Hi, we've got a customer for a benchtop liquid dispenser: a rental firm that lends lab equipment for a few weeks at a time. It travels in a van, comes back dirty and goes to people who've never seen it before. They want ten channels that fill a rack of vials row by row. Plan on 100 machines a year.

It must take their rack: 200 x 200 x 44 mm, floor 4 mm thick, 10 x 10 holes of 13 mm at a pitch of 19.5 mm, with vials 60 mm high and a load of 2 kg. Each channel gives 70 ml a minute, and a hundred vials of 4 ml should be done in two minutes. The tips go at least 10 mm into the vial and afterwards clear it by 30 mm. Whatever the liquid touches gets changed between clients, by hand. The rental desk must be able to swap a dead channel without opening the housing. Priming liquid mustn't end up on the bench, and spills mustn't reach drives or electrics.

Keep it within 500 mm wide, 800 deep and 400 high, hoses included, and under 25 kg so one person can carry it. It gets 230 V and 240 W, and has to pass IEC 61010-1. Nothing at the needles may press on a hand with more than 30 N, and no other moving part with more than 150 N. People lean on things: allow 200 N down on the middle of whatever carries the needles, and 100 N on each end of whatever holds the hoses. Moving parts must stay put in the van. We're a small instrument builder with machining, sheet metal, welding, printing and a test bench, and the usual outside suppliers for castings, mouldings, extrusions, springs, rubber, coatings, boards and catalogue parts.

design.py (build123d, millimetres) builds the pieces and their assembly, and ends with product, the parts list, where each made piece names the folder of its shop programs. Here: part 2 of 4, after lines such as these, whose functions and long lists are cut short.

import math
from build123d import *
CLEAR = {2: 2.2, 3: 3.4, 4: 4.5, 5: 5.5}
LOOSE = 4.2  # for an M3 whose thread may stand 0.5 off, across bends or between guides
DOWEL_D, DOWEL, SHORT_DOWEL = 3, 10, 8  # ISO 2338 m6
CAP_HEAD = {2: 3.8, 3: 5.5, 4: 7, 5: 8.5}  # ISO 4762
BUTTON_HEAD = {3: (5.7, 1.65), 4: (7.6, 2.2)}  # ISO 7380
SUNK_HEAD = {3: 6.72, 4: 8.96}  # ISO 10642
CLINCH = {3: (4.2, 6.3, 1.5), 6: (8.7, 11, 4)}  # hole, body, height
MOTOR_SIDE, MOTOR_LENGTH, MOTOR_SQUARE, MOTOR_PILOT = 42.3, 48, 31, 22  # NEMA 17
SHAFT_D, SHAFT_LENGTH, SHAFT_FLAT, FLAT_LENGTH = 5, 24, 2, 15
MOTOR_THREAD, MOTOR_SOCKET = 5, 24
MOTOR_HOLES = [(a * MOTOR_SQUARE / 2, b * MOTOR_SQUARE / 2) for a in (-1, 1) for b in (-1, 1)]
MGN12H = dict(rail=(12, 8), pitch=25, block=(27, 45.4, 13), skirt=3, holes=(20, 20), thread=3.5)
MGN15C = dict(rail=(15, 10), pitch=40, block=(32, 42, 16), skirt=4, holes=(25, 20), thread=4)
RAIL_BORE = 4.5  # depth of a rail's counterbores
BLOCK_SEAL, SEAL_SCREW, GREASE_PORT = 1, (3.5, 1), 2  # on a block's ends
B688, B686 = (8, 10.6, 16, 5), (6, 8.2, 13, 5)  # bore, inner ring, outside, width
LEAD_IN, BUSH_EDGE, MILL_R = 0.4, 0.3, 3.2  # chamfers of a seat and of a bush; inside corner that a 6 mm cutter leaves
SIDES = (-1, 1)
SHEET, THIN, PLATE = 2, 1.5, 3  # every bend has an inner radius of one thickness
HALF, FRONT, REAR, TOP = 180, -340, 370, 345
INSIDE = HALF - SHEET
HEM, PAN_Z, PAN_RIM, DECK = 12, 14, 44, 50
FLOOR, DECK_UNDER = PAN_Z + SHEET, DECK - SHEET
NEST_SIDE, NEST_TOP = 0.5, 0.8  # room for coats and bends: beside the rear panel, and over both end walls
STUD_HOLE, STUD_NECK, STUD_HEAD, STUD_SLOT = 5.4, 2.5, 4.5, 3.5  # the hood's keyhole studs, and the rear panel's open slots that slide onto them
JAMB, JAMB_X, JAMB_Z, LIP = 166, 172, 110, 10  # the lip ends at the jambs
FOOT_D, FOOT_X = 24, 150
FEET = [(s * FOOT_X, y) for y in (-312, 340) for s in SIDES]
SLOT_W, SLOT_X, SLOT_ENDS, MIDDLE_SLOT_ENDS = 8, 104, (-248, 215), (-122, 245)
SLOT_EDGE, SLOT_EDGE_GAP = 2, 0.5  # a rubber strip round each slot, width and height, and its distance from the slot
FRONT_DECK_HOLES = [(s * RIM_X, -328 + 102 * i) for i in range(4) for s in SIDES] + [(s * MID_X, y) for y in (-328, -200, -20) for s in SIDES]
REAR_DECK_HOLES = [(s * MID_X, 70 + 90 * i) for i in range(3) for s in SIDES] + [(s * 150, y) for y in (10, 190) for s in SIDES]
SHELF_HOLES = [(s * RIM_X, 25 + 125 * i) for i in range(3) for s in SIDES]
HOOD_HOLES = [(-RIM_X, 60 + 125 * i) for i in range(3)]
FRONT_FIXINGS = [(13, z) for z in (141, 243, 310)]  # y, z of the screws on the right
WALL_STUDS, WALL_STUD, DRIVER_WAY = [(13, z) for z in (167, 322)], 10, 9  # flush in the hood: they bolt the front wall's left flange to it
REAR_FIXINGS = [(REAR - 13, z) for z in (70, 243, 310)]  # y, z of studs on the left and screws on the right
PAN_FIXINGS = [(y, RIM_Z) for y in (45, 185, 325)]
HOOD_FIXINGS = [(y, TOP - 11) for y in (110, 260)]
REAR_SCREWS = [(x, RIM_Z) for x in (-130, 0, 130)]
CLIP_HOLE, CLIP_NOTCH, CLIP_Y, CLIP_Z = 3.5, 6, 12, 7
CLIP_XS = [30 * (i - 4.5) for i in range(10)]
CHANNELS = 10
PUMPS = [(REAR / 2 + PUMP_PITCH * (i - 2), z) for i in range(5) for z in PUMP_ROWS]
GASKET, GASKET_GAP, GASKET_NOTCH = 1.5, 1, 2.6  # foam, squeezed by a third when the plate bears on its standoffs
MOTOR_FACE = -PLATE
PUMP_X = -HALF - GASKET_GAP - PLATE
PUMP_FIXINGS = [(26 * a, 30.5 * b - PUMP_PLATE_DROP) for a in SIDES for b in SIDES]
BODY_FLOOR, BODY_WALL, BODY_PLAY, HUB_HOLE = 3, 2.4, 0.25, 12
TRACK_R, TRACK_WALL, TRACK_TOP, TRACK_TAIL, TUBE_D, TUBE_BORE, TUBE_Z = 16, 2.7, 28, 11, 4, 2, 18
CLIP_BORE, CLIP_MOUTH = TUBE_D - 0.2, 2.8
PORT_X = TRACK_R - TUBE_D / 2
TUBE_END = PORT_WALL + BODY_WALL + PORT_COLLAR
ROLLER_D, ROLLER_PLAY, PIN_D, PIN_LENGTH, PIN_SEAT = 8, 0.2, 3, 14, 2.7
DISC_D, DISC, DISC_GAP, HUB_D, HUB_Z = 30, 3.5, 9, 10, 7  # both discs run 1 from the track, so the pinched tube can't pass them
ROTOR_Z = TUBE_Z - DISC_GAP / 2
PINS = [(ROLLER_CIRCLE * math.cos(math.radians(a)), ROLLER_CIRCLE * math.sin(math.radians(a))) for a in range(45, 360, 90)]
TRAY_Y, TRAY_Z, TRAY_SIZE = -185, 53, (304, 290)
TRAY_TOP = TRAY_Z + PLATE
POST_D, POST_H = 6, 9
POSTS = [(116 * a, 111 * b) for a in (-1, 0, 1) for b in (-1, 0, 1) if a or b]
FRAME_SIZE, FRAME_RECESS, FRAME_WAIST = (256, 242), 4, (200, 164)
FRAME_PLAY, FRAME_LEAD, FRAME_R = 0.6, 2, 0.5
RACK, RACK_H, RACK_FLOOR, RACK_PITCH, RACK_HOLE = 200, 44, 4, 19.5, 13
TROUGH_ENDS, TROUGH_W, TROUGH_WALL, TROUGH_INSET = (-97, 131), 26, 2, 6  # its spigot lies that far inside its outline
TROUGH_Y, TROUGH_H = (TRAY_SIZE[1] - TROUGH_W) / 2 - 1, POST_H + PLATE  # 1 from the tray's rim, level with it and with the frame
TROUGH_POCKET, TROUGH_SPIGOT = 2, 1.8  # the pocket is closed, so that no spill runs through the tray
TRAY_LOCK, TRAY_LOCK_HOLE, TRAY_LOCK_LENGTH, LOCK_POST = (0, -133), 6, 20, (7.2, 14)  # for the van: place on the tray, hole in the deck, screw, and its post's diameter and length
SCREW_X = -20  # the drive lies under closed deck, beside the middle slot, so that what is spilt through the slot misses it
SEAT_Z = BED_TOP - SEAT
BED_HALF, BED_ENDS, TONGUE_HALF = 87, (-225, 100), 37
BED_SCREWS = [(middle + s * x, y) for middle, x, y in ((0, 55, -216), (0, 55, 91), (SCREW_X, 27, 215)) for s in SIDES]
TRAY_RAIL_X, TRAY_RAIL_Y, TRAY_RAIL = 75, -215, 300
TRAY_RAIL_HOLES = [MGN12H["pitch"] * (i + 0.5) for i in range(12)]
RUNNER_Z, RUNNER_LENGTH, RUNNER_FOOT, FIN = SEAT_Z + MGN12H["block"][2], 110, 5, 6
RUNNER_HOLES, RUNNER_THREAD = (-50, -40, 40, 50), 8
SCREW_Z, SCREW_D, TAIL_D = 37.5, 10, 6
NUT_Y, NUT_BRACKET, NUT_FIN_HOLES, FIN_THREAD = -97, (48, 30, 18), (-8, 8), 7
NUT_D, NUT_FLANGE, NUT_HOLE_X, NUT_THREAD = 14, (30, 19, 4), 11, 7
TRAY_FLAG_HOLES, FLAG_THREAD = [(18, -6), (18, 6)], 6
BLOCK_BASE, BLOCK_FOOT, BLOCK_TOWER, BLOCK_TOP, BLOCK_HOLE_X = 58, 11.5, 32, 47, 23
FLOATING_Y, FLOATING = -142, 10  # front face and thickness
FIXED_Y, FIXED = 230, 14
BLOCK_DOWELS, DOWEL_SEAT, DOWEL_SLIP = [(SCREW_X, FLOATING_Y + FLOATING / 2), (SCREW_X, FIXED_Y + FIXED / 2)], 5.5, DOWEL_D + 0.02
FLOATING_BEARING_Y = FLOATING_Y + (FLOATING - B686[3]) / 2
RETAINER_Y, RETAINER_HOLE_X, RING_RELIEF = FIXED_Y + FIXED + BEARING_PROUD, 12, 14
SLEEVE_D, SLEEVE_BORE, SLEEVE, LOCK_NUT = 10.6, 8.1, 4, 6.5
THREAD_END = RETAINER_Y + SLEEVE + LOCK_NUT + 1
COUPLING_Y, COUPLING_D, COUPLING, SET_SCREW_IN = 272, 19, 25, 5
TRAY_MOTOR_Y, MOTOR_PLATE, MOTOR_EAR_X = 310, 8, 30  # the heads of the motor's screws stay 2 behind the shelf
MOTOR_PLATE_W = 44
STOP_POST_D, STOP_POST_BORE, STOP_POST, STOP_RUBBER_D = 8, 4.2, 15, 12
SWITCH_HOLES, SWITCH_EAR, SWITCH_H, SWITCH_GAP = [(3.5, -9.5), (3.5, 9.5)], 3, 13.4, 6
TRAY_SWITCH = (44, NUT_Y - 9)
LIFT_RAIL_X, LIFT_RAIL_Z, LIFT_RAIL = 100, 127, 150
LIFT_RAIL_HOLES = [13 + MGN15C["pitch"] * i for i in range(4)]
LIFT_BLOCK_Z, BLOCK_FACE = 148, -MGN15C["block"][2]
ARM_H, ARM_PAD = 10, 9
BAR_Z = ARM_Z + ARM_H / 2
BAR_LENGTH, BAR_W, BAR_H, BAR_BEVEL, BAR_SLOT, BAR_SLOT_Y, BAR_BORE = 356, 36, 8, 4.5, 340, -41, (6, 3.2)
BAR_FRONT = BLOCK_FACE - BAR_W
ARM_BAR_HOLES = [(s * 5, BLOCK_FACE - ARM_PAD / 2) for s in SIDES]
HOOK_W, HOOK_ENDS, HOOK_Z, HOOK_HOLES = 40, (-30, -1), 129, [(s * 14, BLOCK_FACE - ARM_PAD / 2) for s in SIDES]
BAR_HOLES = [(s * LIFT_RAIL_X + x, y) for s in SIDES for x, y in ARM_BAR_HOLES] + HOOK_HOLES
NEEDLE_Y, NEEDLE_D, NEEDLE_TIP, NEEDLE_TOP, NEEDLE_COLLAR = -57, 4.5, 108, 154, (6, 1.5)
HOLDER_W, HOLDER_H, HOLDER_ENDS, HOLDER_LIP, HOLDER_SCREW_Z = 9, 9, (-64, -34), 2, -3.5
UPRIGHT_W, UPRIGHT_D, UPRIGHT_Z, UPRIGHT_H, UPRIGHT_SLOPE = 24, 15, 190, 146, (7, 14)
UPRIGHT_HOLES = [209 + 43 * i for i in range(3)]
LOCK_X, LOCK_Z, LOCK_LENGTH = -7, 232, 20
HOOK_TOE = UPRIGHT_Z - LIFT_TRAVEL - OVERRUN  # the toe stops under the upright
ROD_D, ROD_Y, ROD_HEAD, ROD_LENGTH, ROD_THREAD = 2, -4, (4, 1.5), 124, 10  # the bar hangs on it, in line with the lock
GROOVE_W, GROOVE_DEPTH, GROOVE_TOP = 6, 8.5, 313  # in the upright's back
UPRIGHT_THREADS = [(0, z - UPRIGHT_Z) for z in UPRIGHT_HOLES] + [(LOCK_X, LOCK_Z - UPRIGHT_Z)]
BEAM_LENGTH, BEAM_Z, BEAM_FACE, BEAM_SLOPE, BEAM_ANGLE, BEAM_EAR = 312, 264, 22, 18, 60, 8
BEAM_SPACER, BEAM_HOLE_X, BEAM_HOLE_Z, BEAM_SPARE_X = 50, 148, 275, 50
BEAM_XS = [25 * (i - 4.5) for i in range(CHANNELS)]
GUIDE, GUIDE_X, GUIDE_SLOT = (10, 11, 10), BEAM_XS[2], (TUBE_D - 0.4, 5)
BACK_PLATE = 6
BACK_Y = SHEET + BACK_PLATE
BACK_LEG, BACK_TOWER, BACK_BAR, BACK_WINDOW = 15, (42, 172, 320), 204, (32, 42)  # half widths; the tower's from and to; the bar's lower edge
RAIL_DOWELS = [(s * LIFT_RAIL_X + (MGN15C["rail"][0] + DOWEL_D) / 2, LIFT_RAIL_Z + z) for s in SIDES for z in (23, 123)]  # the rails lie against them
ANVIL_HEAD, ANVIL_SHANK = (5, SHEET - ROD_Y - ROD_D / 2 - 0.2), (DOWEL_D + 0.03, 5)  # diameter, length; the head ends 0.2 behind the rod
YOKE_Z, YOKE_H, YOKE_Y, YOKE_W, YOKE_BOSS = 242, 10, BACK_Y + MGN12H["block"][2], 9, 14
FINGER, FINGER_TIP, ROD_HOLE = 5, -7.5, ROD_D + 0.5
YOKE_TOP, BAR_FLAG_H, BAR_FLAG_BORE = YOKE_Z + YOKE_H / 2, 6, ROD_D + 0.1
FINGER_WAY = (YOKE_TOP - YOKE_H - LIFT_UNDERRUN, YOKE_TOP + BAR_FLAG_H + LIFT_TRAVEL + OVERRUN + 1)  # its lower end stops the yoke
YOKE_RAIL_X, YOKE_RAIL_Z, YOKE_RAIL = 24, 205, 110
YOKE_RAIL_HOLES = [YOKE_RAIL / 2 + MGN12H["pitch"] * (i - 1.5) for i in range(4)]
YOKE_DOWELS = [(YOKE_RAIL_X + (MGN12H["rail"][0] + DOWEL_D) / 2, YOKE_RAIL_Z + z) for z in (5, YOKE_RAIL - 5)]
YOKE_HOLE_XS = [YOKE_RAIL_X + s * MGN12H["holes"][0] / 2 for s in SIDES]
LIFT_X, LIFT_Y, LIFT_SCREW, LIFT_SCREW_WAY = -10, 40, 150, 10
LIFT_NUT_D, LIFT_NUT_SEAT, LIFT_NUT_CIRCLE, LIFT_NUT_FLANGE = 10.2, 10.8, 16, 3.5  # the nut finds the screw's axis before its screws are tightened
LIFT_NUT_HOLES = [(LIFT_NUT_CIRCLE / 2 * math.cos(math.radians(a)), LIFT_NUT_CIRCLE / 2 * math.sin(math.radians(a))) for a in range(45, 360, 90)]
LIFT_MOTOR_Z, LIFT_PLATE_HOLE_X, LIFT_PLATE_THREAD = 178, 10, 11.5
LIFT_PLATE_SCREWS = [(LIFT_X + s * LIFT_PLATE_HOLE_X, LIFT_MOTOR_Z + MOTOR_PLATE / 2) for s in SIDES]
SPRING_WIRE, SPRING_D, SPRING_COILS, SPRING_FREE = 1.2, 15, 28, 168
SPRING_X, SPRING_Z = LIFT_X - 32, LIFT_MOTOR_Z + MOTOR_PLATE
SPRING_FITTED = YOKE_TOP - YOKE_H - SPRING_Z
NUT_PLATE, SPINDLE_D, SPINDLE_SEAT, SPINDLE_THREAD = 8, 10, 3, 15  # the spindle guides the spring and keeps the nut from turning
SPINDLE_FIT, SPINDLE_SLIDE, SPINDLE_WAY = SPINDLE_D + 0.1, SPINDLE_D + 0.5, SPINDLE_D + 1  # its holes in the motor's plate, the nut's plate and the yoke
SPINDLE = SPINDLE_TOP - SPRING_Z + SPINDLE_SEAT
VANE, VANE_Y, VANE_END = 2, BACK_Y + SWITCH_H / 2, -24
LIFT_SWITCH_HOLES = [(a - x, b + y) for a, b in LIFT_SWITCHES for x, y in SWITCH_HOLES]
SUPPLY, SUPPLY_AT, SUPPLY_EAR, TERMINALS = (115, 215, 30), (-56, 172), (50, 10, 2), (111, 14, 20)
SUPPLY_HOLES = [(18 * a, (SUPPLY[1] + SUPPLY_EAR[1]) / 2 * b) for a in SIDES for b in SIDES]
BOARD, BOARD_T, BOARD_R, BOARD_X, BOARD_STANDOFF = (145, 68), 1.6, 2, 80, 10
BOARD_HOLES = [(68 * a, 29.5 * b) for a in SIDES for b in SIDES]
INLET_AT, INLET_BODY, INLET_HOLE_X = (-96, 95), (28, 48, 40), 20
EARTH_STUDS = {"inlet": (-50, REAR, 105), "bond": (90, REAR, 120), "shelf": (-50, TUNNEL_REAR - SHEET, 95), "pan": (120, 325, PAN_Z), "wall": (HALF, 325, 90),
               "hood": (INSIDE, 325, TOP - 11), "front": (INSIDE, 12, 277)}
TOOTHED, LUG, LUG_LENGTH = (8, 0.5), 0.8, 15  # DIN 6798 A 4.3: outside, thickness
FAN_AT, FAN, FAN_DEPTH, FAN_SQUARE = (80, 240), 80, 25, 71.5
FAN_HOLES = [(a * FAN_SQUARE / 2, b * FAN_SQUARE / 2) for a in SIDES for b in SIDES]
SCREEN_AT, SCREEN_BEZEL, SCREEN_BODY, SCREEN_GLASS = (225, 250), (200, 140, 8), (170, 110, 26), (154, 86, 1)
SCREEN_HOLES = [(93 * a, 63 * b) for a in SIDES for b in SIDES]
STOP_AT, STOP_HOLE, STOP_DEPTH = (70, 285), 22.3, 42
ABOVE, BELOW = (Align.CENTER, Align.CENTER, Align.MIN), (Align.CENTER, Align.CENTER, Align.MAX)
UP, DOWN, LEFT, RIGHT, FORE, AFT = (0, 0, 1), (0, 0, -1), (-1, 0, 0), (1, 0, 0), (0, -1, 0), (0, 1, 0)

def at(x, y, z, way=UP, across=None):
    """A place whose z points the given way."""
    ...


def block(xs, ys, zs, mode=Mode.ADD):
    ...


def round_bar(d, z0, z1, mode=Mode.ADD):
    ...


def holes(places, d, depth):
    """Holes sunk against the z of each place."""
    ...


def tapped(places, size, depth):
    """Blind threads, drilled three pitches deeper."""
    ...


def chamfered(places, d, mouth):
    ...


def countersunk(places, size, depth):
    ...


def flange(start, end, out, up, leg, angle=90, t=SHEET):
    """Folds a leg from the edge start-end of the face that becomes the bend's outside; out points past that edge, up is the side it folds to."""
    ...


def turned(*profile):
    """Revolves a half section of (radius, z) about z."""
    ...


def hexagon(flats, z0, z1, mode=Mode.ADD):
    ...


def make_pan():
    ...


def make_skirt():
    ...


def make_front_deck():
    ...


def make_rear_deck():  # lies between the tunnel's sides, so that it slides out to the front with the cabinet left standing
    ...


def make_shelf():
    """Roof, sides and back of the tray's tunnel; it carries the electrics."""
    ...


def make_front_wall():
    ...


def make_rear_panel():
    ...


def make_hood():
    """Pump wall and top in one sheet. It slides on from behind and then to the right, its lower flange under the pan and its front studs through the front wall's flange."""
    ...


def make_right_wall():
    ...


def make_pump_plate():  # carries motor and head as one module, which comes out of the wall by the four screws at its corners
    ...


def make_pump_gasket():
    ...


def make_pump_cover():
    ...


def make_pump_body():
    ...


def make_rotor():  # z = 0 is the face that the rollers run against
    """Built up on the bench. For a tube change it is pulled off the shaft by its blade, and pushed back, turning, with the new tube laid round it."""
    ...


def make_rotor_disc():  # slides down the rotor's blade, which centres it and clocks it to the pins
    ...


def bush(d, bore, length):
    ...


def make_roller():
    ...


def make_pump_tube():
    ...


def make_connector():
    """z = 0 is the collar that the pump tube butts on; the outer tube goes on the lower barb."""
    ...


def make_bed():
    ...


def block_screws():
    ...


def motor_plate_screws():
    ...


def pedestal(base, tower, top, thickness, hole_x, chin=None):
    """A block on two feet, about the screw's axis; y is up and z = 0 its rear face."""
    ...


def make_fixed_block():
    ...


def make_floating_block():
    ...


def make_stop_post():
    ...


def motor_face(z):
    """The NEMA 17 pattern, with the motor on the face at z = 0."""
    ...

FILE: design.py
def make_tray_motor_plate():
    with BuildPart() as plate:
        pedestal(2 * TONGUE_HALF, MOTOR_PLATE_W, MOTOR_SIDE / 2, MOTOR_PLATE, MOTOR_EAR_X, (MOTOR_PLATE_W - 2 * MILL_R, MOTOR_SIDE))
        motor_face(MOTOR_PLATE)
    return plate.part


def make_runner():  # stands on an MGN12H block
    fin, high = SLOT_X - TRAY_RAIL_X, TRAY_Z - RUNNER_Z
    ends = (-RUNNER_LENGTH / 2, RUNNER_LENGTH / 2)
    with BuildPart() as runner:
        block((-14, fin + FIN / 2), ends, (0, RUNNER_FOOT))
        block((fin - FIN / 2, fin + FIN / 2), ends, (0, high))
        holes([at(*p, RUNNER_FOOT) for p in block_holes(MGN12H)], CLEAR[3], RUNNER_FOOT)
        tapped([at(fin, y, high) for y in RUNNER_HOLES], 3, RUNNER_THREAD)
    return runner.part


def make_nut_bracket():  # about the screw's axis; its fin stands to one side, in the middle slot
    (wide, long, high), top = NUT_BRACKET, TRAY_Z - SCREW_Z
    with BuildPart() as bracket:
        Box(wide, long, high)
        block((-SCREW_X - FIN / 2, -SCREW_X + FIN / 2), (-long / 2, long / 2), (0, top))
        holes([at(0, long / 2, 0, AFT)], NUT_D + 0.1, long)
        chamfered([at(0, long / 2, 0, AFT)], NUT_D + 0.1, NUT_D + 0.1 + 2 * LEAD_IN)
        tapped([at(s * NUT_HOLE_X, long / 2, 0, AFT) for s in SIDES], 3, NUT_THREAD)
        tapped([at(-SCREW_X, y, top) for y in NUT_FIN_HOLES], 3, FIN_THREAD)
        tapped([at(*p, -high / 2, DOWN) for p in TRAY_FLAG_HOLES], 3, FLAG_THREAD)
    return bracket.part


def make_tray_flag():
    root, tip = TRAY_FLAG_HOLES[0][0] - 5, TRAY_SWITCH[0] - 6 - SCREW_X
    with BuildPart() as flag:
        with BuildSketch():
            with Locations((tip, 0)):
                RectangleRounded(tip - root, 22, 1, align=(Align.MAX, Align.CENTER))
            with Locations(*TRAY_FLAG_HOLES):
                Circle(CLEAR[3] / 2, mode=Mode.SUBTRACT)
        extrude(amount=THIN)
    return flag.part


def carrier_screws():
    """Button heads in loose holes: they are tightened last, with the runners where their rails put them."""
    return [(s * SLOT_X, y) for s in SIDES for y in RUNNER_HOLES]


def tray_screws():
    """Countersunk, under the rack: they place the tray on the nut's bracket."""
    return [(0, NUT_Y - TRAY_Y + y) for y in NUT_FIN_HOLES]


def trough_plan(inset):
    with BuildSketch() as plan:
        with Locations((sum(TROUGH_ENDS) / 2, 0)):
            SlotOverall(TROUGH_ENDS[1] - TROUGH_ENDS[0] - 2 * inset, TROUGH_W - 2 * inset)
    return plan.sketch


def make_tray():
    with BuildPart() as tray:
        with BuildSketch():
            RectangleRounded(*TRAY_SIZE, 5)
        extrude(amount=PLATE)
        extrude(Pos(Y=TROUGH_Y, Z=PLATE - TROUGH_POCKET) * trough_plan(TROUGH_INSET - 0.3), amount=PLATE, mode=Mode.SUBTRACT)
        holes([at(*TRAY_LOCK, PLATE)], LOCK_POST[0], PLATE)
        holes([at(*p, PLATE) for p in carrier_screws()], LOOSE, PLATE)
        countersunk([at(*p, PLATE) for p in tray_screws()] + [at(*p, 0, DOWN) for p in POSTS], 3, PLATE)
    return tray.part


def make_tray_rim():  # a strip bent round the tray and glued to its edges
    with BuildPart() as rim:
        with BuildSketch():
            RectangleRounded(TRAY_SIZE[0] + 2 * SHEET, TRAY_SIZE[1] + 2 * SHEET, 5 + SHEET)
            RectangleRounded(*TRAY_SIZE, 5, mode=Mode.SUBTRACT)
        extrude(amount=PLATE + TROUGH_H)
    return rim.part


def make_post():
    return bush(POST_D, 3, POST_H)


def make_rack_frame():
    wide, long = FRAME_SIZE
    with BuildPart() as frame:
        with BuildSketch() as plan:
            Rectangle(wide, long)
            with Locations((0, long / 2 - FRAME_RECESS)):  # the trough lifts out past this corner
                Rectangle(wide, FRAME_RECESS, align=Align.MIN, mode=Mode.SUBTRACT)
            fillet(plan.vertices().filter_by(lambda v: abs(v.X) > 1), 5)
            for turn, (size, waist) in enumerate(((long, FRAME_WAIST[0]), (wide, FRAME_WAIST[1]))):
                with PolarLocations(size / 2 - FRAME_RECESS / 2, 2, 90 - 90 * turn):
                    Trapezoid(waist, FRAME_RECESS, 45, rotation=90, mode=Mode.SUBTRACT)
            RectangleRounded(RACK + FRAME_PLAY, RACK + FRAME_PLAY, FRAME_R, mode=Mode.SUBTRACT)
        extrude(amount=PLATE)
        with BuildSketch(Plane.XY.offset(PLATE - FRAME_LEAD)):  # leads the rack in
            RectangleRounded(RACK + FRAME_PLAY, RACK + FRAME_PLAY, FRAME_R)
        extrude(amount=FRAME_LEAD, taper=-45, mode=Mode.SUBTRACT)
        countersunk([at(*p, PLATE) for p in POSTS], 3, PLATE)
    return frame.part


def make_trough():  # stands on the tray, with its spigot in the tray's pocket
    """Takes the 2 ml that each needle drops as its line is primed, and is lifted out to be emptied. It has no outlet and holds 48 ml.
    The controller counts the pumps' turns and stops priming when it is half full; longer rinses go into vials in the rack."""
    with BuildPart() as trough:
        extrude(trough_plan(0), amount=TROUGH_H)
        extrude(trough_plan(TROUGH_INSET), amount=-TROUGH_SPIGOT)
        extrude(Pos(Z=TROUGH_WALL) * trough_plan(TROUGH_WALL), amount=TROUGH_H, mode=Mode.SUBTRACT)
    return trough.part


def make_rack():
    with BuildPart() as rack:
        Box(RACK, RACK, RACK_H, align=ABOVE)
        for s in SIDES:
            block((-RACK / 2, RACK / 2), (s * 4, s * (RACK / 2 - 8)), (RACK_FLOOR, RACK_H - 14), Mode.SUBTRACT)
        with BuildSketch(Plane.XY.offset(RACK_H)):
            with GridLocations(RACK_PITCH, RACK_PITCH, CHANNELS, 10):
                Circle(RACK_HOLE / 2)
        extrude(amount=RACK_FLOOR - RACK_H, mode=Mode.SUBTRACT)
    return rack.part


# ---------------------------------------------------------------- lift, needle bar and front fittings
def back_plate_threads():
    return ([(s * LIFT_RAIL_X, LIFT_RAIL_Z + z) for s in SIDES for z in LIFT_RAIL_HOLES]
            + [(YOKE_RAIL_X, YOKE_RAIL_Z + z) for z in YOKE_RAIL_HOLES] + LIFT_SWITCH_HOLES)


def back_plate_dowels():
    return [*RAIL_DOWELS, (LOCK_X, LOCK_Z), *YOKE_DOWELS]


def make_back_plate():  # x across, y up, z = 0 its rear face
    shoulder = LIFT_RAIL_Z + LIFT_RAIL - 5
    with BuildPart() as plate:
        with BuildSketch() as plan:
            for half, z0, z1, mode in ((LIFT_RAIL_X + BACK_LEG, LIFT_RAIL_Z + 3, shoulder, Mode.ADD), (LIFT_RAIL_X - BACK_LEG, 0, BACK_BAR, Mode.SUBTRACT),
                                       (BEAM_HOLE_X + 8, BEAM_HOLE_Z - 8, BEAM_HOLE_Z + 8, Mode.ADD), (*BACK_TOWER, Mode.ADD)):
                with Locations((0, (z0 + z1) / 2)):
                    Rectangle(2 * half, z1 - z0, mode=mode)
            fillet(plan.vertices(), 3)
            with Locations(*[(s * 65, (BACK_BAR + shoulder) / 2) for s in SIDES]):
                RectangleRounded(*BACK_WINDOW, 5, mode=Mode.SUBTRACT)
            with Locations((LOCK_X, sum(FINGER_WAY) / 2)):
                RectangleRounded(GROOVE_W, FINGER_WAY[1] - FINGER_WAY[0], 0.4, mode=Mode.SUBTRACT)
        extrude(amount=BACK_PLATE)
        holes([at(*p, BACK_PLATE) for p in back_plate_threads()], 3, BACK_PLATE)
        holes([at(*p, BACK_PLATE) for p in back_plate_dowels()], DOWEL_D, BACK_PLATE)  # H7
        chamfered([at(*p, BACK_PLATE) for p in back_plate_dowels()], DOWEL_D, DOWEL_D + 2 * BUSH_EDGE)
        holes([at(0, z, BACK_PLATE) for z in UPRIGHT_HOLES], CLEAR[3], BACK_PLATE)
        holes([at(s * BEAM_HOLE_X, BEAM_HOLE_Z, BACK_PLATE) for s in SIDES], CLEAR[4], BACK_PLATE)
        countersunk([at(*p, BACK_PLATE) for p in LIFT_PLATE_SCREWS], 4, BACK_PLATE)
    return plate.part


def make_anvil():  # z = 0 is its shoulder
    """The transport lock clamps the rod on its head. The shoulder passes the screw's 420 N to the back plate at 45 MPa; the press fit only keeps it there."""
    with BuildPart() as anvil:
        round_bar(ANVIL_HEAD[0], 0, ANVIL_HEAD[1])
        round_bar(ANVIL_SHANK[0], -ANVIL_SHANK[1], 0)
        tip, _, face = anvil.edges().filter_by(GeomType.CIRCLE).group_by(Axis.Z)
        chamfer(tip + face, BUSH_EDGE)
    return anvil.part


def make_lift_motor_plate():  # about the screw's axis, with the motor under it and the spring on it
    front, spindle = BACK_Y - LIFT_Y, SPRING_X - LIFT_X
    left, seat = spindle - SPINDLE_D, [at(spindle, 0, MOTOR_PLATE)]
    with BuildPart() as plate:
        with BuildSketch() as plan:
            with Locations((left, front)):
                Rectangle(MOTOR_PLATE_W / 2 - left, MOTOR_PLATE_W / 2 - front, align=Align.MIN)
            fillet(plan.vertices().group_by(Axis.Y)[-1], 5)
        extrude(amount=MOTOR_PLATE)
        motor_face(MOTOR_PLATE)
        holes(seat, CLEAR[5], MOTOR_PLATE)
        holes(seat, SPINDLE_FIT, SPINDLE_SEAT)
        chamfered(seat, SPINDLE_FIT, SPINDLE_FIT + 2 * BUSH_EDGE)
        tapped([at(s * LIFT_PLATE_HOLE_X, front, MOTOR_PLATE / 2, FORE) for s in SIDES], 4, LIFT_PLATE_THREAD)
    return plate.part


def make_lift_arm():  # carries the bar on an MGN15C block; origin on the rail's seat
    half, front = MGN15C["block"][0] / 2, BLOCK_FACE - ARM_PAD
    with BuildPart() as arm:
        block((-half, half), (front, BLOCK_FACE), (-ARM_H / 2, ARM_H / 2))
        holes([at(s * MGN15C["holes"][0] / 2, front, 0, FORE) for s in SIDES], CLEAR[3], ARM_PAD)
        holes([at(*p, ARM_H / 2) for p in ARM_BAR_HOLES], 3, ARM_H)
    return arm.part


def nut_plan():
    """Spans the lead screw and the spring's spindle."""
    with BuildSketch() as plan:
        with Locations(((LIFT_X + SPRING_X) / 2, LIFT_Y)):
            SlotCenterToCenter(LIFT_X - SPRING_X, 2 * YOKE_BOSS)
    return plan.sketch


def make_yoke():  # rides on an MGN12H block, between the spring and the nut's plate; its finger reaches into the upright
    left, right, arm_end = LOCK_X - FINGER / 2, LOCK_X + FINGER / 2, YOKE_HOLE_XS[1] + 5
    boss = (SPRING_X, LIFT_X + YOKE_BOSS)
    with BuildPart() as yoke:
        with BuildSketch() as plan:
            for xs, ys in (((left, right), (FINGER_TIP, LIFT_Y)), ((left, arm_end), (YOKE_Y, YOKE_Y + YOKE_W)), (boss, (LIFT_Y - YOKE_BOSS, LIFT_Y))):
                with Locations((xs[0], ys[0])):
                    Rectangle(xs[1] - xs[0], ys[1] - ys[0], align=Align.MIN)
            fillet(plan.vertices().filter_by(lambda v: boss[0] + 1 < v.X < boss[1] + 1 and 0 < v.Y < LIFT_Y - 1), MILL_R)
            add(nut_plan())
        extrude(amount=YOKE_H / 2, both=True)
        for x, y, d in ((LIFT_X, LIFT_Y, LIFT_SCREW_WAY), (SPRING_X, LIFT_Y, SPINDLE_WAY), (LOCK_X, ROD_Y, ROD_HOLE)):
            holes([at(x, y, YOKE_H / 2)], d, YOKE_H)
        holes([at(x, YOKE_Y, 0, FORE) for x in YOKE_HOLE_XS], CLEAR[3], YOKE_W)
    return yoke.part


def make_nut_plate():  # carries the lift's nut and only lies on the yoke: it goes on alone when something holds the bar down
    with BuildPart() as plate:
        extrude(nut_plan(), amount=NUT_PLATE)
        for x, d in ((LIFT_X, LIFT_NUT_SEAT), (SPRING_X, SPINDLE_SLIDE)):
            holes([at(x, LIFT_Y, NUT_PLATE)], d, NUT_PLATE)
            chamfered([at(x, LIFT_Y, NUT_PLATE)], d, d + 2 * BUSH_EDGE)
        holes([at(LIFT_X + x, LIFT_Y + y, NUT_PLATE) for x, y in LIFT_NUT_HOLES], 3, NUT_PLATE)
    return plate.part


def make_lift_spring():
    return sleeve_of(SPRING_D - 2 * SPRING_WIRE, (SPRING_D, 0, SPRING_FITTED))


def make_bar_flag():  # clamped under the pull rod's head, so that both switches read the bar itself
    left, right = LOCK_X - FINGER / 2, LOCK_X + FINGER / 2
    with BuildPart() as flag:
        with BuildSketch() as plan:
            with Locations((right, VANE_Y + VANE / 2)):
                Rectangle(FINGER, VANE_Y + VANE / 2 - FINGER_TIP, align=Align.MAX)
                Rectangle(right - VANE_END, VANE, align=Align.MAX)
            fillet(plan.vertices().sort_by_distance((left, VANE_Y - VANE / 2, 0))[0], MILL_R)
        extrude(amount=BAR_FLAG_H)
        holes([at(LOCK_X, ROD_Y, BAR_FLAG_H)], BAR_FLAG_BORE, BAR_FLAG_H)
        holes([at(LOCK_X, FINGER_TIP, BAR_FLAG_H / 2, FORE)], 2, ROD_Y - FINGER_TIP)
    return flag.part


def make_pull_rod():
    """Its head and flag lie on the yoke's finger, which can lift the bar but can't push it: the needles come down with the bar's own 6 N, and a hand can raise them."""
    with BuildPart() as rod:
        round_bar(ROD_D, 0, ROD_LENGTH)
        round_bar(ROD_HEAD[0], ROD_LENGTH - ROD_HEAD[1], ROD_LENGTH)
    return rod.part


def make_lift_hook():  # under the middle of the bar; its toe takes the pull rod
    sides = (-HOOK_W / 2, HOOK_W / 2)
    with BuildPart() as hook:
        block(sides, HOOK_ENDS, (HOOK_Z, HOOK_TOE))
        block(sides, (HOOK_ENDS[0], BLOCK_FACE), (HOOK_Z, BAR_Z))
        holes([at(*p, BAR_Z) for p in HOOK_HOLES], 3, BAR_Z - HOOK_Z)
        holes([at(LOCK_X, ROD_Y, HOOK_TOE)], ROD_D, HOOK_TOE - HOOK_Z)
    return hook.part


def make_needle_bar():
    with BuildPart() as bar:
        block((-BAR_LENGTH / 2, BAR_LENGTH / 2), (BAR_FRONT, BLOCK_FACE), (0, BAR_H))
        chamfer(bar.edges().filter_by(Axis.X).group_by(Axis.Y)[0].sort_by(Axis.Z)[-1], BAR_BEVEL)
        with BuildSketch():
            with Locations((0, BAR_SLOT_Y)):
                SlotOverall(BAR_SLOT, CLEAR[3])
        extrude(amount=BAR_H, mode=Mode.SUBTRACT)
        holes([at(*p, BAR_H) for p in BAR_HOLES], CLEAR[3], BAR_H)
        holes([at(*p, BAR_H) for p in BAR_HOLES], *BAR_BORE)
    return bar.part


def make_needle_holder():  # z = 0 lies under the bar, and the lip bears on the bar's front edge
    sides = (-HOLDER_W / 2, HOLDER_W / 2)
    with BuildPart() as holder:
        block(sides, HOLDER_ENDS, (-HOLDER_H, 0))
        block(sides, (HOLDER_ENDS[0], BAR_FRONT), (0, HOLDER_LIP))
        holes([at(0, NEEDLE_Y, HOLDER_LIP)], NEEDLE_D + 0.1, HOLDER_H + HOLDER_LIP)
        holes([at(0, BAR_SLOT_Y, 0)], 3, HOLDER_H)
        holes([at(0, HOLDER_ENDS[0], HOLDER_SCREW_Z, FORE)], 3, NEEDLE_Y - HOLDER_ENDS[0])
    return holder.part


def upright_plan():
    with BuildSketch() as plan:
        RectangleRounded(UPRIGHT_W, UPRIGHT_H, 2, align=(Align.CENTER, Align.MIN))
    return plan.sketch


def make_upright():  # x across, y up from its foot, z out of the wall
    with BuildPart() as upright:
        extrude(upright_plan(), amount=UPRIGHT_D)
        with BuildSketch(Plane.YZ):
            Polygon((UPRIGHT_H, UPRIGHT_D), (UPRIGHT_H - UPRIGHT_SLOPE[1], UPRIGHT_D), (UPRIGHT_H, UPRIGHT_D - UPRIGHT_SLOPE[0]), align=None)
        extrude(amount=UPRIGHT_W, both=True, mode=Mode.SUBTRACT)
        with BuildSketch():  # for the pull rod and the yoke's finger; it is open only at the foot
            with Locations((LOCK_X, 0)):
                SlotOverall(2 * (GROOVE_TOP - UPRIGHT_Z), GROOVE_W, rotation=90)
        extrude(amount=GROOVE_DEPTH, mode=Mode.SUBTRACT)
        holes([at(*p, UPRIGHT_D) for p in UPRIGHT_THREADS], 3, UPRIGHT_D)
    return upright.part


def make_beam():  # the lines lie on its slope, between the ears; y = 0 is its front face
    half, knee, turn = BEAM_LENGTH / 2, BEAM_Z + BEAM_FACE, math.radians(BEAM_ANGLE)
    along, normal = Vector(0, math.sin(turn), math.cos(turn)), Vector(0, -math.cos(turn), math.sin(turn))
    under = Vector(0, 2 * THIN, knee) + normal * THIN  # where the slope's underside begins
    with BuildPart() as beam:
        with BuildSketch(Plane.XZ) as face:
            with Locations((0, BEAM_Z)):
                Rectangle(BEAM_LENGTH, BEAM_FACE, align=(Align.CENTER, Align.MIN))
            fillet(face.vertices().group_by(Axis.Y)[0], 2)
        extrude(amount=-THIN)
        flange((-half + 2 * THIN, 0, knee), (half - 2 * THIN, 0, knee), UP, AFT, BEAM_SLOPE, BEAM_ANGLE, THIN)
        for s in SIDES:
            end = under + Vector(s * (half - 2 * THIN), 0, 0)
            flange(end + along * THIN, end + along * BEAM_SLOPE, (s, 0, 0), normal, BEAM_EAR, t=THIN)
            block((s * (half - 2 * THIN), s * half), (0, THIN), (knee - 1, knee), Mode.SUBTRACT)
        for xs, d in (((-BEAM_HOLE_X, BEAM_HOLE_X), CLEAR[4]), ((-BEAM_SPARE_X, BEAM_SPARE_X), 4), (BEAM_XS, CLEAR[2])):
            holes([at(x, 0, BEAM_HOLE_Z, FORE) for x in xs], d, THIN)
    return beam.part


def make_line_guide():  # z points away from the beam
    wide, deep, high = GUIDE
    with BuildPart() as guide:
        Box(wide, high, deep, align=ABOVE)
        block((-GUIDE_SLOT[0] / 2, GUIDE_SLOT[0] / 2), (-high, high), (deep - GUIDE_SLOT[1], deep), Mode.SUBTRACT)
        holes([at(0, 0, 0, DOWN)], 2, deep - GUIDE_SLOT[1])
    return guide.part


def make_board():
    with BuildPart() as board:
        with BuildSketch():
            RectangleRounded(*BOARD, BOARD_R)
            with Locations(*BOARD_HOLES):
                Circle(1.6, mode=Mode.SUBTRACT)
        extrude(amount=BOARD_T)
    return board.part


def make_controller_board():
    return make_board()


def make_driver_board():
    return make_board()


# ---------------------------------------------------------------- bought parts
def shank(size, length):
    tip = 0.12 * size
    return (size / 2, 0), (size / 2, tip - length), (size / 2 - tip, -length), (0, -length)


def cap_screw(size, length):
    r = CAP_HEAD[size] / 2
    with BuildPart() as screw:
        turned((0, size), (r - size / 12, size), (r, 0.9 * size), (r, 0), *shank(size, length))
        hexagon({2: 1.5, 3: 2.5, 4: 3, 5: 4}[size], 0.45 * size, size, Mode.SUBTRACT)
    return screw.part


def button_screw(size, length):
    r, high = BUTTON_HEAD[size][0] / 2, BUTTON_HEAD[size][1]
    with BuildPart() as screw:
        turned((0, high), (0.45 * r, high), (0.9 * r, 0.4 * high), (r, 0.15 * high), (r, 0), *shank(size, length))
        hexagon({3: 2, 4: 2.5}[size], 0.4 * high, high, Mode.SUBTRACT)
    return screw.part


def sunk_screw(size, length):
    r = SUNK_HEAD[size] / 2
    with BuildPart() as screw:
        turned((0, 0), (r, 0), (size / 2, size / 2 - r), *shank(size, length)[1:])
        hexagon({3: 2, 4: 2.5}[size], -0.44 * size, 0, Mode.SUBTRACT)
    return screw.part


def thumb_screw(length):  # DIN 464 M3
    with BuildPart() as screw:
        turned((0, 7.5), (5.7, 7.5), (6, 7.2), (6, 5.3), (5.7, 5), (3, 5), (3, 0), *shank(3, length))
    return screw.part


def grub_screw(size, length):
    with BuildPart() as screw:
        turned((0, 0), *shank(size, length))
        hexagon({2: 0.9, 4: 2}[size], -0.39 * length, 0, Mode.SUBTRACT)
    return screw.part


def hex_nut(size, flats, high):
    with BuildPart() as nut:
        hexagon(flats, 0, high)
        round_bar(size, 0, high, Mode.SUBTRACT)
    return nut.part


def make_fan_nut():  # ISO 10511 M4
    with BuildPart() as nut:
        hexagon(7, 0, 3.2)
        round_bar(6.6, 3.2, 5)
        round_bar(4, 0, 5, Mode.SUBTRACT)
    return nut.part


def make_lock_nut():
    with BuildPart() as nut:
        round_bar(17, 0, LOCK_NUT)
        Box(14, 14, LOCK_NUT, align=ABOVE, mode=Mode.INTERSECT)
        round_bar(8, 0, LOCK_NUT, Mode.SUBTRACT)
    return nut.part


def sleeve_of(bore, *steps):
    """Round steps of (diameter, from, to) on one bore."""
    with BuildPart() as piece:
        for step in steps:
            round_bar(*step)
        if bore:
            round_bar(bore, min(s[1] for s in steps), max(s[2] for s in steps), Mode.SUBTRACT)
    return piece.part


def clinch_nut(size):
    hole, body, high = CLINCH[size]
    return sleeve_of(size, (hole, -0.9, 0), (body, 0, high))


def bearing_rings(bore, inner, outside, wide):
    return sleeve_of(bore, (inner, 0, wide)), sleeve_of(inner + 0.1, (outside, 0, wide))


def make_clip_ring():  # DIN 6799 for a groove of 5
    with BuildPart() as ring:
        round_bar(11, 0, 0.7)
        round_bar(5, 0, 0.7, Mode.SUBTRACT)
        block((0, 6), (-2.05, 2.05), (0, 0.7), Mode.SUBTRACT)
    return ring.part


def make_earth_washer():
    return sleeve_of(4.2, (TOOTHED[0], 0, TOOTHED[1]))


def make_hood_stud():  # flush with the hood's outside; its head keeps the rear panel's flange, with 0.3 of play
    head = 2 * SHEET + NEST_SIDE + 0.3
    return sleeve_of(0, (STUD_HOLE, 0, SHEET), (STUD_NECK, SHEET, head), (STUD_HEAD, head, head + 1.5))


def make_wall_nut():  # M3, with a serrated flange
    with BuildPart() as nut:
        round_bar(8, 0, 1)
        hexagon(5.5, 1, 4)
        round_bar(3, 0, 4, Mode.SUBTRACT)
    return nut.part


def make_spindle():
    with BuildPart() as spindle:
        round_bar(SPINDLE_D, 0, SPINDLE)
        chamfer(spindle.edges().filter_by(GeomType.CIRCLE), LEAD_IN)
        holes([at(0, 0, 0, DOWN), at(0, 0, SPINDLE)], 5, SPINDLE_THREAD)
    return spindle.part


def make_lug():
    with BuildPart() as lug:
        round_bar(8, 0, LUG)
        block((0, 9), (-2, 2), (0, LUG))
        with Locations(at(7, 0, 2.2, RIGHT)):
            Cylinder(2.2, LUG_LENGTH - 7, align=ABOVE)
        round_bar(4.3, 0, LUG, Mode.SUBTRACT)
    return lug.part


def make_lead_clip():
    with BuildPart() as clip:
        Box(10, 10, 1.5, align=ABOVE)
        Box(6, 6, 5.5, align=ABOVE)
        block((-1.5, 1.5), (-3, 3), (1.5, 4.5), Mode.SUBTRACT)
        block((1.5, 3), (-3, 3), (1.5, 3.5), Mode.SUBTRACT)
    return clip.part


def slot_edge(ends):  # keeps what lies on the deck out of a slot
    with BuildPart() as edge:
        with BuildSketch():
            with Locations((0, sum(ends) / 2)):
                for grow, mode in ((SLOT_EDGE_GAP + SLOT_EDGE, Mode.ADD), (SLOT_EDGE_GAP, Mode.SUBTRACT)):
                    SlotOverall(ends[1] - ends[0] + 2 * grow, SLOT_W + 2 * grow, rotation=90, mode=mode)
        extrude(amount=SLOT_EDGE)
    return edge.part


def make_tray_lock():  # DIN 464 M5
    with BuildPart() as screw:
        turned((0, 11.5), (9.7, 11.5), (10, 11.2), (10, 7.8), (9.7, 7.5), (5, 7.5), (5, 0), *shank(5, TRAY_LOCK_LENGTH))
    return screw.part


def make_foot():
    with BuildPart() as foot:
        turned((0, -PAN_Z), (FOOT_D / 2 - 1, -PAN_Z), (FOOT_D / 2, 0), (3, 0), (3, 8), (0, 8))
        fillet(foot.edges().group_by(Axis.Z)[0], 2)
    return foot.part


def make_top_clip():
    with BuildPart() as clip:
        with BuildSketch(Plane.XZ):
            Rectangle(8, CLIP_Z, align=(Align.CENTER, Align.MIN))
            with Locations((0, CLIP_Z)):
                Circle(4.5)
                Circle(CLIP_BORE / 2, mode=Mode.SUBTRACT)
                Polygon((-CLIP_MOUTH / 2, 0), (CLIP_MOUTH / 2, 0), (CLIP_MOUTH / 2, 2.2), (3, 5), (-3, 5), (-CLIP_MOUTH / 2, 2.2), align=None, mode=Mode.SUBTRACT)
            with Locations((0, 2)):
                SlotOverall(5.5, 1.2, mode=Mode.SUBTRACT)
        extrude(amount=5, both=True)
        grip = -SHEET - 0.3  # the hood and its two coats
        turned((0, 0), (CLIP_HOLE / 2 - 0.1, 0), (CLIP_HOLE / 2 - 0.1, grip), (CLIP_HOLE / 2 + 0.35, grip), (1.2, grip - 3), (0, grip - 3))
        block((-0.55, 0.55), (-3, 3), (grip - 3, 0), Mode.SUBTRACT)
    return clip.part


def make_needle():  # its collar rests on the holder, and its barb takes the tube
    cone, seat, (collar, thick) = BAR_Z - HOLDER_H, BAR_Z + HOLDER_LIP, NEEDLE_COLLAR
    with BuildPart() as needle:
        turned((0.6, NEEDLE_TIP), (0.8, NEEDLE_TIP), (NEEDLE_D / 2, cone), (NEEDLE_D / 2, seat), (collar / 2, seat), (collar / 2, seat + thick), (1.3, seat + thick),
               (1.3, NEEDLE_TOP - 4), (1.6, NEEDLE_TOP - 4), (0.95, NEEDLE_TOP), (0.6, NEEDLE_TOP))
    return needle.part


def block_holes(guide):
    return [(a * guide["holes"][0] / 2, b * guide["holes"][1] / 2) for a in SIDES for b in SIDES]


def rail_section(guide, grow=0):
    wide, high = guide["rail"]
    with BuildSketch(Plane.XZ) as section:
        Rectangle(wide + 2 * grow, high + grow, align=(Align.CENTER, Align.MIN))
        with Locations(*[(s * wide / 2, high - 2.6) for s in SIDES]):
            Circle(1.3 - grow, mode=Mode.SUBTRACT)
    return section.sketch


def rail(guide, length, screws):
    high = guide["rail"][1]
    with BuildPart() as piece:
        extrude(rail_section(guide), amount=length, dir=AFT)
        holes([at(0, y, high) for y in screws], 3.5, high)
        holes([at(0, y, high) for y in screws], 6, RAIL_BORE)
    return piece.part


def rail_block(guide):
    """A steel body between two end caps; each cap has a seal plate, two screws and a grease port."""
    wide, long, high = guide["block"]
    cap, seal, (head, proud) = long / 2 - BLOCK_SEAL - SEAL_SCREW[1], long / 2 - SEAL_SCREW[1], SEAL_SCREW
    with BuildPart() as piece:
        for end, inset in ((long / 2 - 7, 0), (cap, 0.4), (seal, 0.8)):
            block((inset - wide / 2, wide / 2 - inset), (-end, end), (guide["skirt"], high - inset))
        for s, way in zip(SIDES, (FORE, AFT)):
            with Locations(*[at(a * (wide + guide["rail"][0]) / 4, s * seal, (guide["skirt"] + high) / 2, way) for a in SIDES]):
                Cylinder(head / 2, proud, align=ABOVE)
            holes([at(0, s * seal, (guide["rail"][1] + high - 0.8) / 2, way)], GREASE_PORT, 3)
        extrude(rail_section(guide, 0.03), amount=long, both=True, mode=Mode.SUBTRACT)
        holes([at(*p, high) for p in block_holes(guide)], 3, guide["thread"])
    return piece.part

def stator(shaft):
    """z = 0 is the mounting face; the keyed socket lies on the -y side."""
    with BuildPart() as motor:
        for z0, z1, corner in ((-9, 0, 3), (-MOTOR_LENGTH + 10, -9, 5), (-MOTOR_LENGTH, -MOTOR_LENGTH + 10, 3)):
            with BuildSketch(Plane.XY.offset(z0)) as section:
                Rectangle(MOTOR_SIDE, MOTOR_SIDE)
                chamfer(section.vertices(), corner)
            extrude(amount=z1 - z0)
        round_bar(MOTOR_PILOT, 0, 2)
        block((-8, 8), (-MOTOR_SOCKET - 3, -MOTOR_SIDE / 2), (-MOTOR_LENGTH, -MOTOR_LENGTH + 9))
        round_bar(shaft + 0.06, -MOTOR_LENGTH, 2, Mode.SUBTRACT)
        round_bar(26.4, -MOTOR_LENGTH + 9.95, -8.95, Mode.SUBTRACT)
        holes([at(*p, 0) for p in MOTOR_HOLES], 3, MOTOR_THREAD)
    return motor.part


def motor_rotor(shaft, length, flat):
    with BuildPart() as rotor:
        round_bar(shaft, -MOTOR_LENGTH + 1, length)
        chamfer(rotor.edges().group_by(Axis.Z)[-1], LEAD_IN)
        round_bar(26, -MOTOR_LENGTH + 10, -9)
        if flat:
            block((SHAFT_FLAT, shaft), (-shaft, shaft), (length - FLAT_LENGTH, length), Mode.SUBTRACT)
    return rotor.part


def make_tray_screw():  # z is the product's y
    groove, shoulder, end = FLOATING_BEARING_Y - 0.75, FLOATING_BEARING_Y + B686[3], COUPLING_Y + COUPLING / 2 - 1
    seat = RETAINER_Y - 2 * B688[3]
    with BuildPart() as screw:
        for step in ((B686[0], groove - 2, groove), (5, groove, FLOATING_BEARING_Y), (B686[0], FLOATING_BEARING_Y, shoulder), (8, shoulder, shoulder + 4),
                     (SCREW_D, shoulder + 4, seat), (B688[0], seat, THREAD_END), (TAIL_D, THREAD_END, end)):
            round_bar(*step)
        block((SHAFT_FLAT, TAIL_D), (-TAIL_D, TAIL_D), (COUPLING_Y, end), Mode.SUBTRACT)
    return screw.part


def make_tray_nut():
    wide, high, thick = NUT_FLANGE
    with BuildPart() as nut:
        round_bar(wide, 0, thick)
        block((-wide, wide), (-high / 2, high / 2), (0, thick), Mode.INTERSECT)
        round_bar(NUT_D, -24, 0)
        round_bar(SCREW_D + 0.1, -24, thick, Mode.SUBTRACT)
        holes([at(s * NUT_HOLE_X, 0, thick) for s in SIDES], CLEAR[3], thick)
    return nut.part


def make_lift_nut():
    with BuildPart() as nut:
        round_bar(22, 0, LIFT_NUT_FLANGE)
        round_bar(LIFT_NUT_D, -1.5, 13.5)
        round_bar(8.1, -1.5, 13.5, Mode.SUBTRACT)
        holes([at(*p, LIFT_NUT_FLANGE) for p in LIFT_NUT_HOLES], 3.5, LIFT_NUT_FLANGE)
    return nut.part


def make_coupling():
    with BuildPart() as coupling:
        round_bar(COUPLING_D, 0, COUPLING)
        round_bar(TAIL_D + 0.02, 0, COUPLING / 2, Mode.SUBTRACT)
        round_bar(SHAFT_D + 0.02, COUPLING / 2, COUPLING, Mode.SUBTRACT)
        for i, s in enumerate((1, -1, 1, -1)):  # the beam's slits
            block((-s * 5, s * COUPLING_D), (-COUPLING_D, COUPLING_D), (9.2 + 2 * i, 9.8 + 2 * i), Mode.SUBTRACT)
        holes([at(COUPLING_D / 2, 0, z, RIGHT) for z in (SET_SCREW_IN, COUPLING - SET_SCREW_IN)], 4, COUPLING_D / 2)
    return coupling.part


def make_home_switch():  # the fork opens toward -x
    with BuildPart() as switch:
        block((-14, 6), (-3.5, 3.5), (0, SWITCH_H))
        block((0, 7), (-12.5, 12.5), (0, SWITCH_EAR))
        block((-14, -4), (-4, 4), ((SWITCH_H - SWITCH_GAP) / 2, (SWITCH_H + SWITCH_GAP) / 2), Mode.SUBTRACT)
        holes([at(*p, SWITCH_EAR) for p in SWITCH_HOLES], 3.2, SWITCH_EAR)
    return switch.part


def make_supply():
    wide, long, high = SUPPLY
    with BuildPart() as supply:
        Box(wide, long, high, align=ABOVE)
        Box(SUPPLY_EAR[0], long + 2 * SUPPLY_EAR[1], SUPPLY_EAR[2], align=ABOVE)
        block((-TERMINALS[0] / 2, TERMINALS[0] / 2), (long / 2 - TERMINALS[1], long / 2), (TERMINALS[2], high), Mode.SUBTRACT)
        with Locations((0, -10, high)):
            with GridLocations(12, 45, 8, 4):
                Box(5, 35, 1, align=BELOW, mode=Mode.SUBTRACT)
        holes([at(*p, SUPPLY_EAR[2]) for p in SUPPLY_HOLES], CLEAR[3], SUPPLY_EAR[2])
    return supply.part


def make_terminal_cover():  # about the supply's origin
    wide, deep, high = TERMINALS
    with BuildPart() as cover:
        block((-wide / 2, wide / 2), (SUPPLY[1] / 2 - deep, SUPPLY[1] / 2 + 2), (high, high + 1.5))
    return cover.part


def make_inlet():  # IEC 60320 C14 with fuse drawer, switch and filter
    wide, high, deep = INLET_BODY
    with BuildPart() as inlet:
        with BuildSketch():
            RectangleRounded(2 * INLET_HOLE_X + 10, high + 8, 4)
        extrude(amount=3)
        with BuildSketch():
            RectangleRounded(wide, high, 2)
        extrude(amount=-deep)
        block((-12, 12), (-21, -5), (-14, 3), Mode.SUBTRACT)
        for x, y in ((-7, -15), (7, -15), (0, -11)):
            block((x - 1, x + 1), (y - 2, y + 2), (-14, -1))
        block((-10, 10), (-2, 6), (3, 4))
        block((-9, 9), (10, 22), (3, 6))
        holes([at(s * INLET_HOLE_X, 0, 3) for s in SIDES], CLEAR[3], 3)
    return inlet.part


def make_fan():
    with BuildPart() as fan:
        with BuildSketch():
            RectangleRounded(FAN, FAN, 4)
            Circle(FAN / 2 - 2, mode=Mode.SUBTRACT)
            with Locations(*FAN_HOLES):
                Circle(CLEAR[4] / 2, mode=Mode.SUBTRACT)
        extrude(amount=FAN_DEPTH)
        round_bar(30, 0, FAN_DEPTH - 2)
        for turn in (45, 135):
            Box(FAN - 2, 3, 2, rotation=(0, 0, turn), align=ABOVE)
        with Locations((0, 0, FAN_DEPTH / 2)):
            with PolarLocations(25, 7):
                Box(23, 18, 1, rotation=(40, 0, 0))
    return fan.part


def make_screen():
    with BuildPart() as screen:
        with BuildSketch():
            RectangleRounded(*SCREEN_BEZEL[:2], 6)
        extrude(amount=SCREEN_BEZEL[2])
        with BuildSketch():
            RectangleRounded(*SCREEN_BODY[:2], 3)
        extrude(amount=-SCREEN_BODY[2])
        with Locations((0, 0, SCREEN_BEZEL[2])):
            Box(*SCREEN_GLASS, align=BELOW, mode=Mode.SUBTRACT)
        holes([at(*p, 0, DOWN) for p in SCREEN_HOLES], 3, 6)
    return screen.part


def make_screen_glass():
    with BuildPart() as glass:
        Box(*SCREEN_GLASS, align=BELOW)
    return glass.part


def make_stop_button():
    with BuildPart() as button:
        turned((0, 26), (10, 25.5), (16, 23), (16, 16), (9, 14), (9, 8), (14.5, 8), (14.5, 0), (11, 0), (11, -16), (10, -16), (10, -STOP_DEPTH), (0, -STOP_DEPTH))
    return button.part


def dowel_pin(d, length):
    with BuildPart() as pin:
        round_bar(d, 0, length)
        chamfer(pin.edges().filter_by(GeomType.CIRCLE), 0.3)
    return pin.part


if __name__ == "__main__":
    cap = {(size, length): cap_screw(size, length) for size, length in ((2, 6), (3, 8), (3, 10), (3, 12), (3, 16), (4, 16), (4, 20), (5, 12))}
    button = {(size, length): button_screw(size, length) for size, length in ((3, 6), (3, 8), (4, 8), (4, 16), (4, 35))}
    sunk = {(size, length): sunk_screw(size, length) for size, length in ((3, 6), (3, 8), (4, 16))}
    clinch, foot_nut, foot, top_clip = clinch_nut(3), clinch_nut(6), make_foot(), make_top_clip()
    deck_standoff, board_standoff, pump_standoff = (sleeve_of(3, (CLINCH[3][0], 0, length)) for length in (DECK_UNDER - PAN_Z, BOARD_STANDOFF, SHEET + GASKET_GAP))
    stud, earth_nut, spacer, dowel, short_dowel = make_hood_stud(), hex_nut(4, 7, 3.2), hex_nut(4, 7, BEAM_SPACER), dowel_pin(DOWEL_D, DOWEL), dowel_pin(DOWEL_D, SHORT_DOWEL)
    motor, shaft, switch = stator(SHAFT_D), motor_rotor(SHAFT_D, SHAFT_LENGTH, True), make_home_switch()
    plate, gasket, body, cover, tube, connector = make_pump_plate(), make_pump_gasket(), make_pump_body(), make_pump_cover(), make_pump_tube(), make_connector()
    rotor, disc, roller, pin = make_rotor(), make_rotor_disc(), make_roller(), dowel_pin(PIN_D, PIN_LENGTH)
    tray_rail, tray_block, runner, post = rail(MGN12H, TRAY_RAIL, TRAY_RAIL_HOLES), rail_block(MGN12H), make_runner(), make_post()
    lift_rail, lift_block, arm = rail(MGN15C, LIFT_RAIL, LIFT_RAIL_HOLES), rail_block(MGN15C), make_lift_arm()
    holder, needle, holder_screw, needle_screw = make_needle_holder(), make_needle(), thumb_screw(16), thumb_screw(6)
    fixed_inner, fixed_outer = bearing_rings(*B688)
    floating_inner, floating_outer = bearing_rings(*B686)
    stop_post, stop_rubber = make_stop_post(), sleeve_of(STOP_POST_D - 0.4, (STOP_RUBBER_D, 0, STOP_POST))
    driver, set_screw, fan_nut, lead_clip = make_driver_board(), grub_screw(4, 6), make_fan_nut(), make_lead_clip()
    earth_stud, earth_washer, lug = sleeve_of(0, (4, 0, 12)), make_earth_washer(), make_lug()
    wall_stud, wall_nut = sleeve_of(0, (3, 0, WALL_STUD)), make_wall_nut()
    outer_edge = slot_edge(SLOT_ENDS)

    heads = [at(PUMP_X, y, z, LEFT) for y, z in PUMPS]
    pump_motors = [head * Pos(Z=MOTOR_FACE) for head in heads]
    tray_motor, lift_motor = at(SCREW_X, TRAY_MOTOR_Y, SCREW_Z, FORE, LEFT), at(LIFT_X, LIFT_Y, LIFT_MOTOR_Z, UP, AFT)
    lift_nut = at(LIFT_X, LIFT_Y, YOKE_TOP + NUT_PLATE)
    behind = lambda x, z: at(x, BACK_Y, z, AFT, LEFT)  # on the back plate's rear face
    on_screw = lambda y: at(SCREW_X, y, SCREW_Z, AFT, LEFT)
    fixed_bearings = [on_screw(RETAINER_Y - i * B688[3]) for i in (2, 1)]
    on_tray = lambda z: Location((0, TRAY_Y, z))
    frame_z = TRAY_TOP + POST_H
    screen = at(HALF, *SCREEN_AT, RIGHT, AFT)
    side_fixings = FRONT_FIXINGS + REAR_FIXINGS + PAN_FIXINGS + HOOD_FIXINGS
    earth_ways = {"inlet": FORE, "bond": FORE, "shelf": AFT, "pan": UP, "wall": LEFT, "hood": LEFT, "front": LEFT}
    earths = {name: at(*EARTH_STUDS[name], way) for name, way in earth_ways.items()}
    lug_turns = {"inlet": (270,), "bond": (180, 270, 0, 90), "shelf": (0, 270), "pan": (180,), "wall": (90,), "hood": (270, 0), "front": (180,)}
    on_stud = lambda name, lugs_under: earths[name] * Pos(Z=SHEET + TOOTHED[1] + lugs_under * LUG)
    lugs = {(name, k): on_stud(name, k) * Rot(Z=turn) for name, turns in lug_turns.items() for k, turn in enumerate(turns)}

    assembly = Compound(children=[
        Location() * make_pan(),  # Pan-1
        Location() * make_skirt(),  # Skirt-1
        *[at(*p, FLOOR) * foot_nut for p in FEET],  # Foot nut
        *[at(*p, PAN_Z) * foot for p in FEET],  # Foot
        *[at(*p, PAN_Z) * deck_standoff for p in FRONT_DECK_HOLES + REAR_DECK_HOLES + SHELF_HOLES],  # Deck standoff
        *[at(INSIDE - SHEET, y, z, LEFT) * clinch for y, z in side_fixings],  # Side nut
        *[at(x, REAR - 2 * SHEET, z, FORE) * clinch for x, z in REAR_SCREWS],  # Rear nut
        *[at(*p, FLOOR) * clinch for p in HOOD_HOLES],  # Hood nut
        Location() * make_front_deck(),  # Front deck-1
        Location() * make_rear_deck(),  # Rear deck-1
        *[at(*p, DECK) * button[3, 6] for p in FRONT_DECK_HOLES + REAR_DECK_HOLES],  # Deck screw
        *[at(s * SLOT_X, 0, DECK) * outer_edge for s in SIDES],  # Slot edge
        at(0, 0, DECK) * slot_edge(MIDDLE_SLOT_ENDS),  # Middle slot edge-1
        Location() * make_shelf(),  # Shelf-1
        *[at(*p, DECK) * button[3, 8] for p in SHELF_HOLES],  # Shelf screw
        Location() * make_front_wall(),  # Front wall-1
        *[at(s * JAMB_X, 2 * SHEET, JAMB_Z, AFT) * clinch for s in SIDES],  # Jamb nut
        *[at(s * JAMB_X, 0, JAMB_Z, FORE) * button[3, 6] for s in SIDES],  # Jamb screw
        Location() * make_rear_panel(),  # Rear panel-1
        *[at(x, REAR, z, AFT) * button[3, 6] for x, z in REAR_SCREWS],  # Rear screw
        Location() * make_hood(),  # Hood-1
        *[at(-HALF, y, z, RIGHT) * stud for y, z in REAR_FIXINGS],  # Hood stud
        *[at(-HALF, y, z, RIGHT) * wall_stud for y, z in WALL_STUDS],  # Wall stud
        *[at(SHEET - INSIDE, y, z, RIGHT) * wall_nut for y, z in WALL_STUDS],  # Wall nut
        *[at(*p, HEM, DOWN) * button[3, 6] for p in HOOD_HOLES],  # Hood screw
        *[at(x, CLIP_Y, TOP) * top_clip for x in CLIP_XS],  # Top clip
        Location() * make_right_wall(),  # Right wall-1
        *[at(HALF, y, z, RIGHT) * button[3, 6] for y, z in side_fixings],  # Side screw

        *[place * motor for place in pump_motors + [tray_motor]],  # Motor
        *[place * shaft for place in pump_motors + [tray_motor]],  # Motor shaft
        *[head * Pos(*p, -PLATE - GASKET_GAP - SHEET) * pump_standoff for head in heads for p in PUMP_FIXINGS],  # Pump standoff
        *[head * Pos(Z=-PLATE - (GASKET + GASKET_GAP) / 2) * gasket for head in heads],  # Pump gasket
        *[head * Pos(Z=-PLATE) * plate for head in heads],  # Pump plate
        *[head * Pos(*p) * button[3, 6] for head in heads for p in PUMP_FIXINGS],  # Pump plate screw
        *[head * body for head in heads],  # Pump body
        *[head * Pos(*p, BODY_FLOOR) * cap[3, 10] for head in heads for p in MOTOR_HOLES],  # Pump screw
        *[head * Pos(Z=ROTOR_Z) * rotor for head in heads],  # Rotor
        *[head * Pos(*p, TUBE_Z - PIN_LENGTH / 2) * pin for head in heads for p in PINS],  # Roller pin
        *[head * Pos(*p, ROTOR_Z + ROLLER_PLAY) * roller for head in heads for p in PINS],  # Roller
        *[head * Pos(Z=ROTOR_Z + DISC_GAP) * disc for head in heads],  # Rotor disc
        *[head * Pos(Z=TUBE_Z) * tube for head in heads],  # Pump tube
        *[head * at(s * PORT_X, TUBE_END, TUBE_Z, AFT) * connector for head in heads for s in SIDES],  # Connector
        *[head * cover for head in heads],  # Pump cover

        Location() * make_bed(),  # Bed-1
        *[at(*p, FLOOR) * dowel for p in BLOCK_DOWELS],  # Dowel
        *[at(*p, PAN_Z, DOWN) * button[4, 8] for p in BED_SCREWS],  # Bed screw
        *[at(s * TRAY_RAIL_X, TRAY_RAIL_Y, SEAT_Z) * tray_rail for s in SIDES],  # Tray rail
        *[at(s * TRAY_RAIL_X, TRAY_RAIL_Y + y, SEAT_Z + MGN12H["rail"][1] - RAIL_BORE) * cap[3, 8] for s in SIDES for y in TRAY_RAIL_HOLES],  # Tray rail screw
        *[at(s * TRAY_RAIL_X, TRAY_Y, SEAT_Z) * tray_block for s in SIDES],  # Tray block
        *[at(s * TRAY_RAIL_X, TRAY_Y, RUNNER_Z, UP, (s, 0, 0)) * runner for s in SIDES],  # Runner
        *[at(s * TRAY_RAIL_X + x, TRAY_Y + y, RUNNER_Z + RUNNER_FOOT) * cap[3, 8] for s in SIDES for x, y in block_holes(MGN12H)],  # Runner screw
        at(SCREW_X, FLOATING_Y + FLOATING, SCREW_Z, FORE) * make_floating_block(),  # Floating block-1
        at(SCREW_X, FIXED_Y + FIXED, SCREW_Z, FORE) * make_fixed_block(),  # Fixed block-1
        at(SCREW_X, TRAY_MOTOR_Y, SCREW_Z, FORE) * make_tray_motor_plate(),  # Tray motor plate-1
        *[at(*p, SEAT_Z + BLOCK_FOOT) * cap[4, 16] for p in block_screws() + motor_plate_screws()],  # Pedestal screw
        *[tray_motor * Pos(*p, MOTOR_PLATE) * cap[3, 12] for p in MOTOR_HOLES],  # Tray motor screw
        on_screw(0) * make_tray_screw(),  # Tray lead screw-1
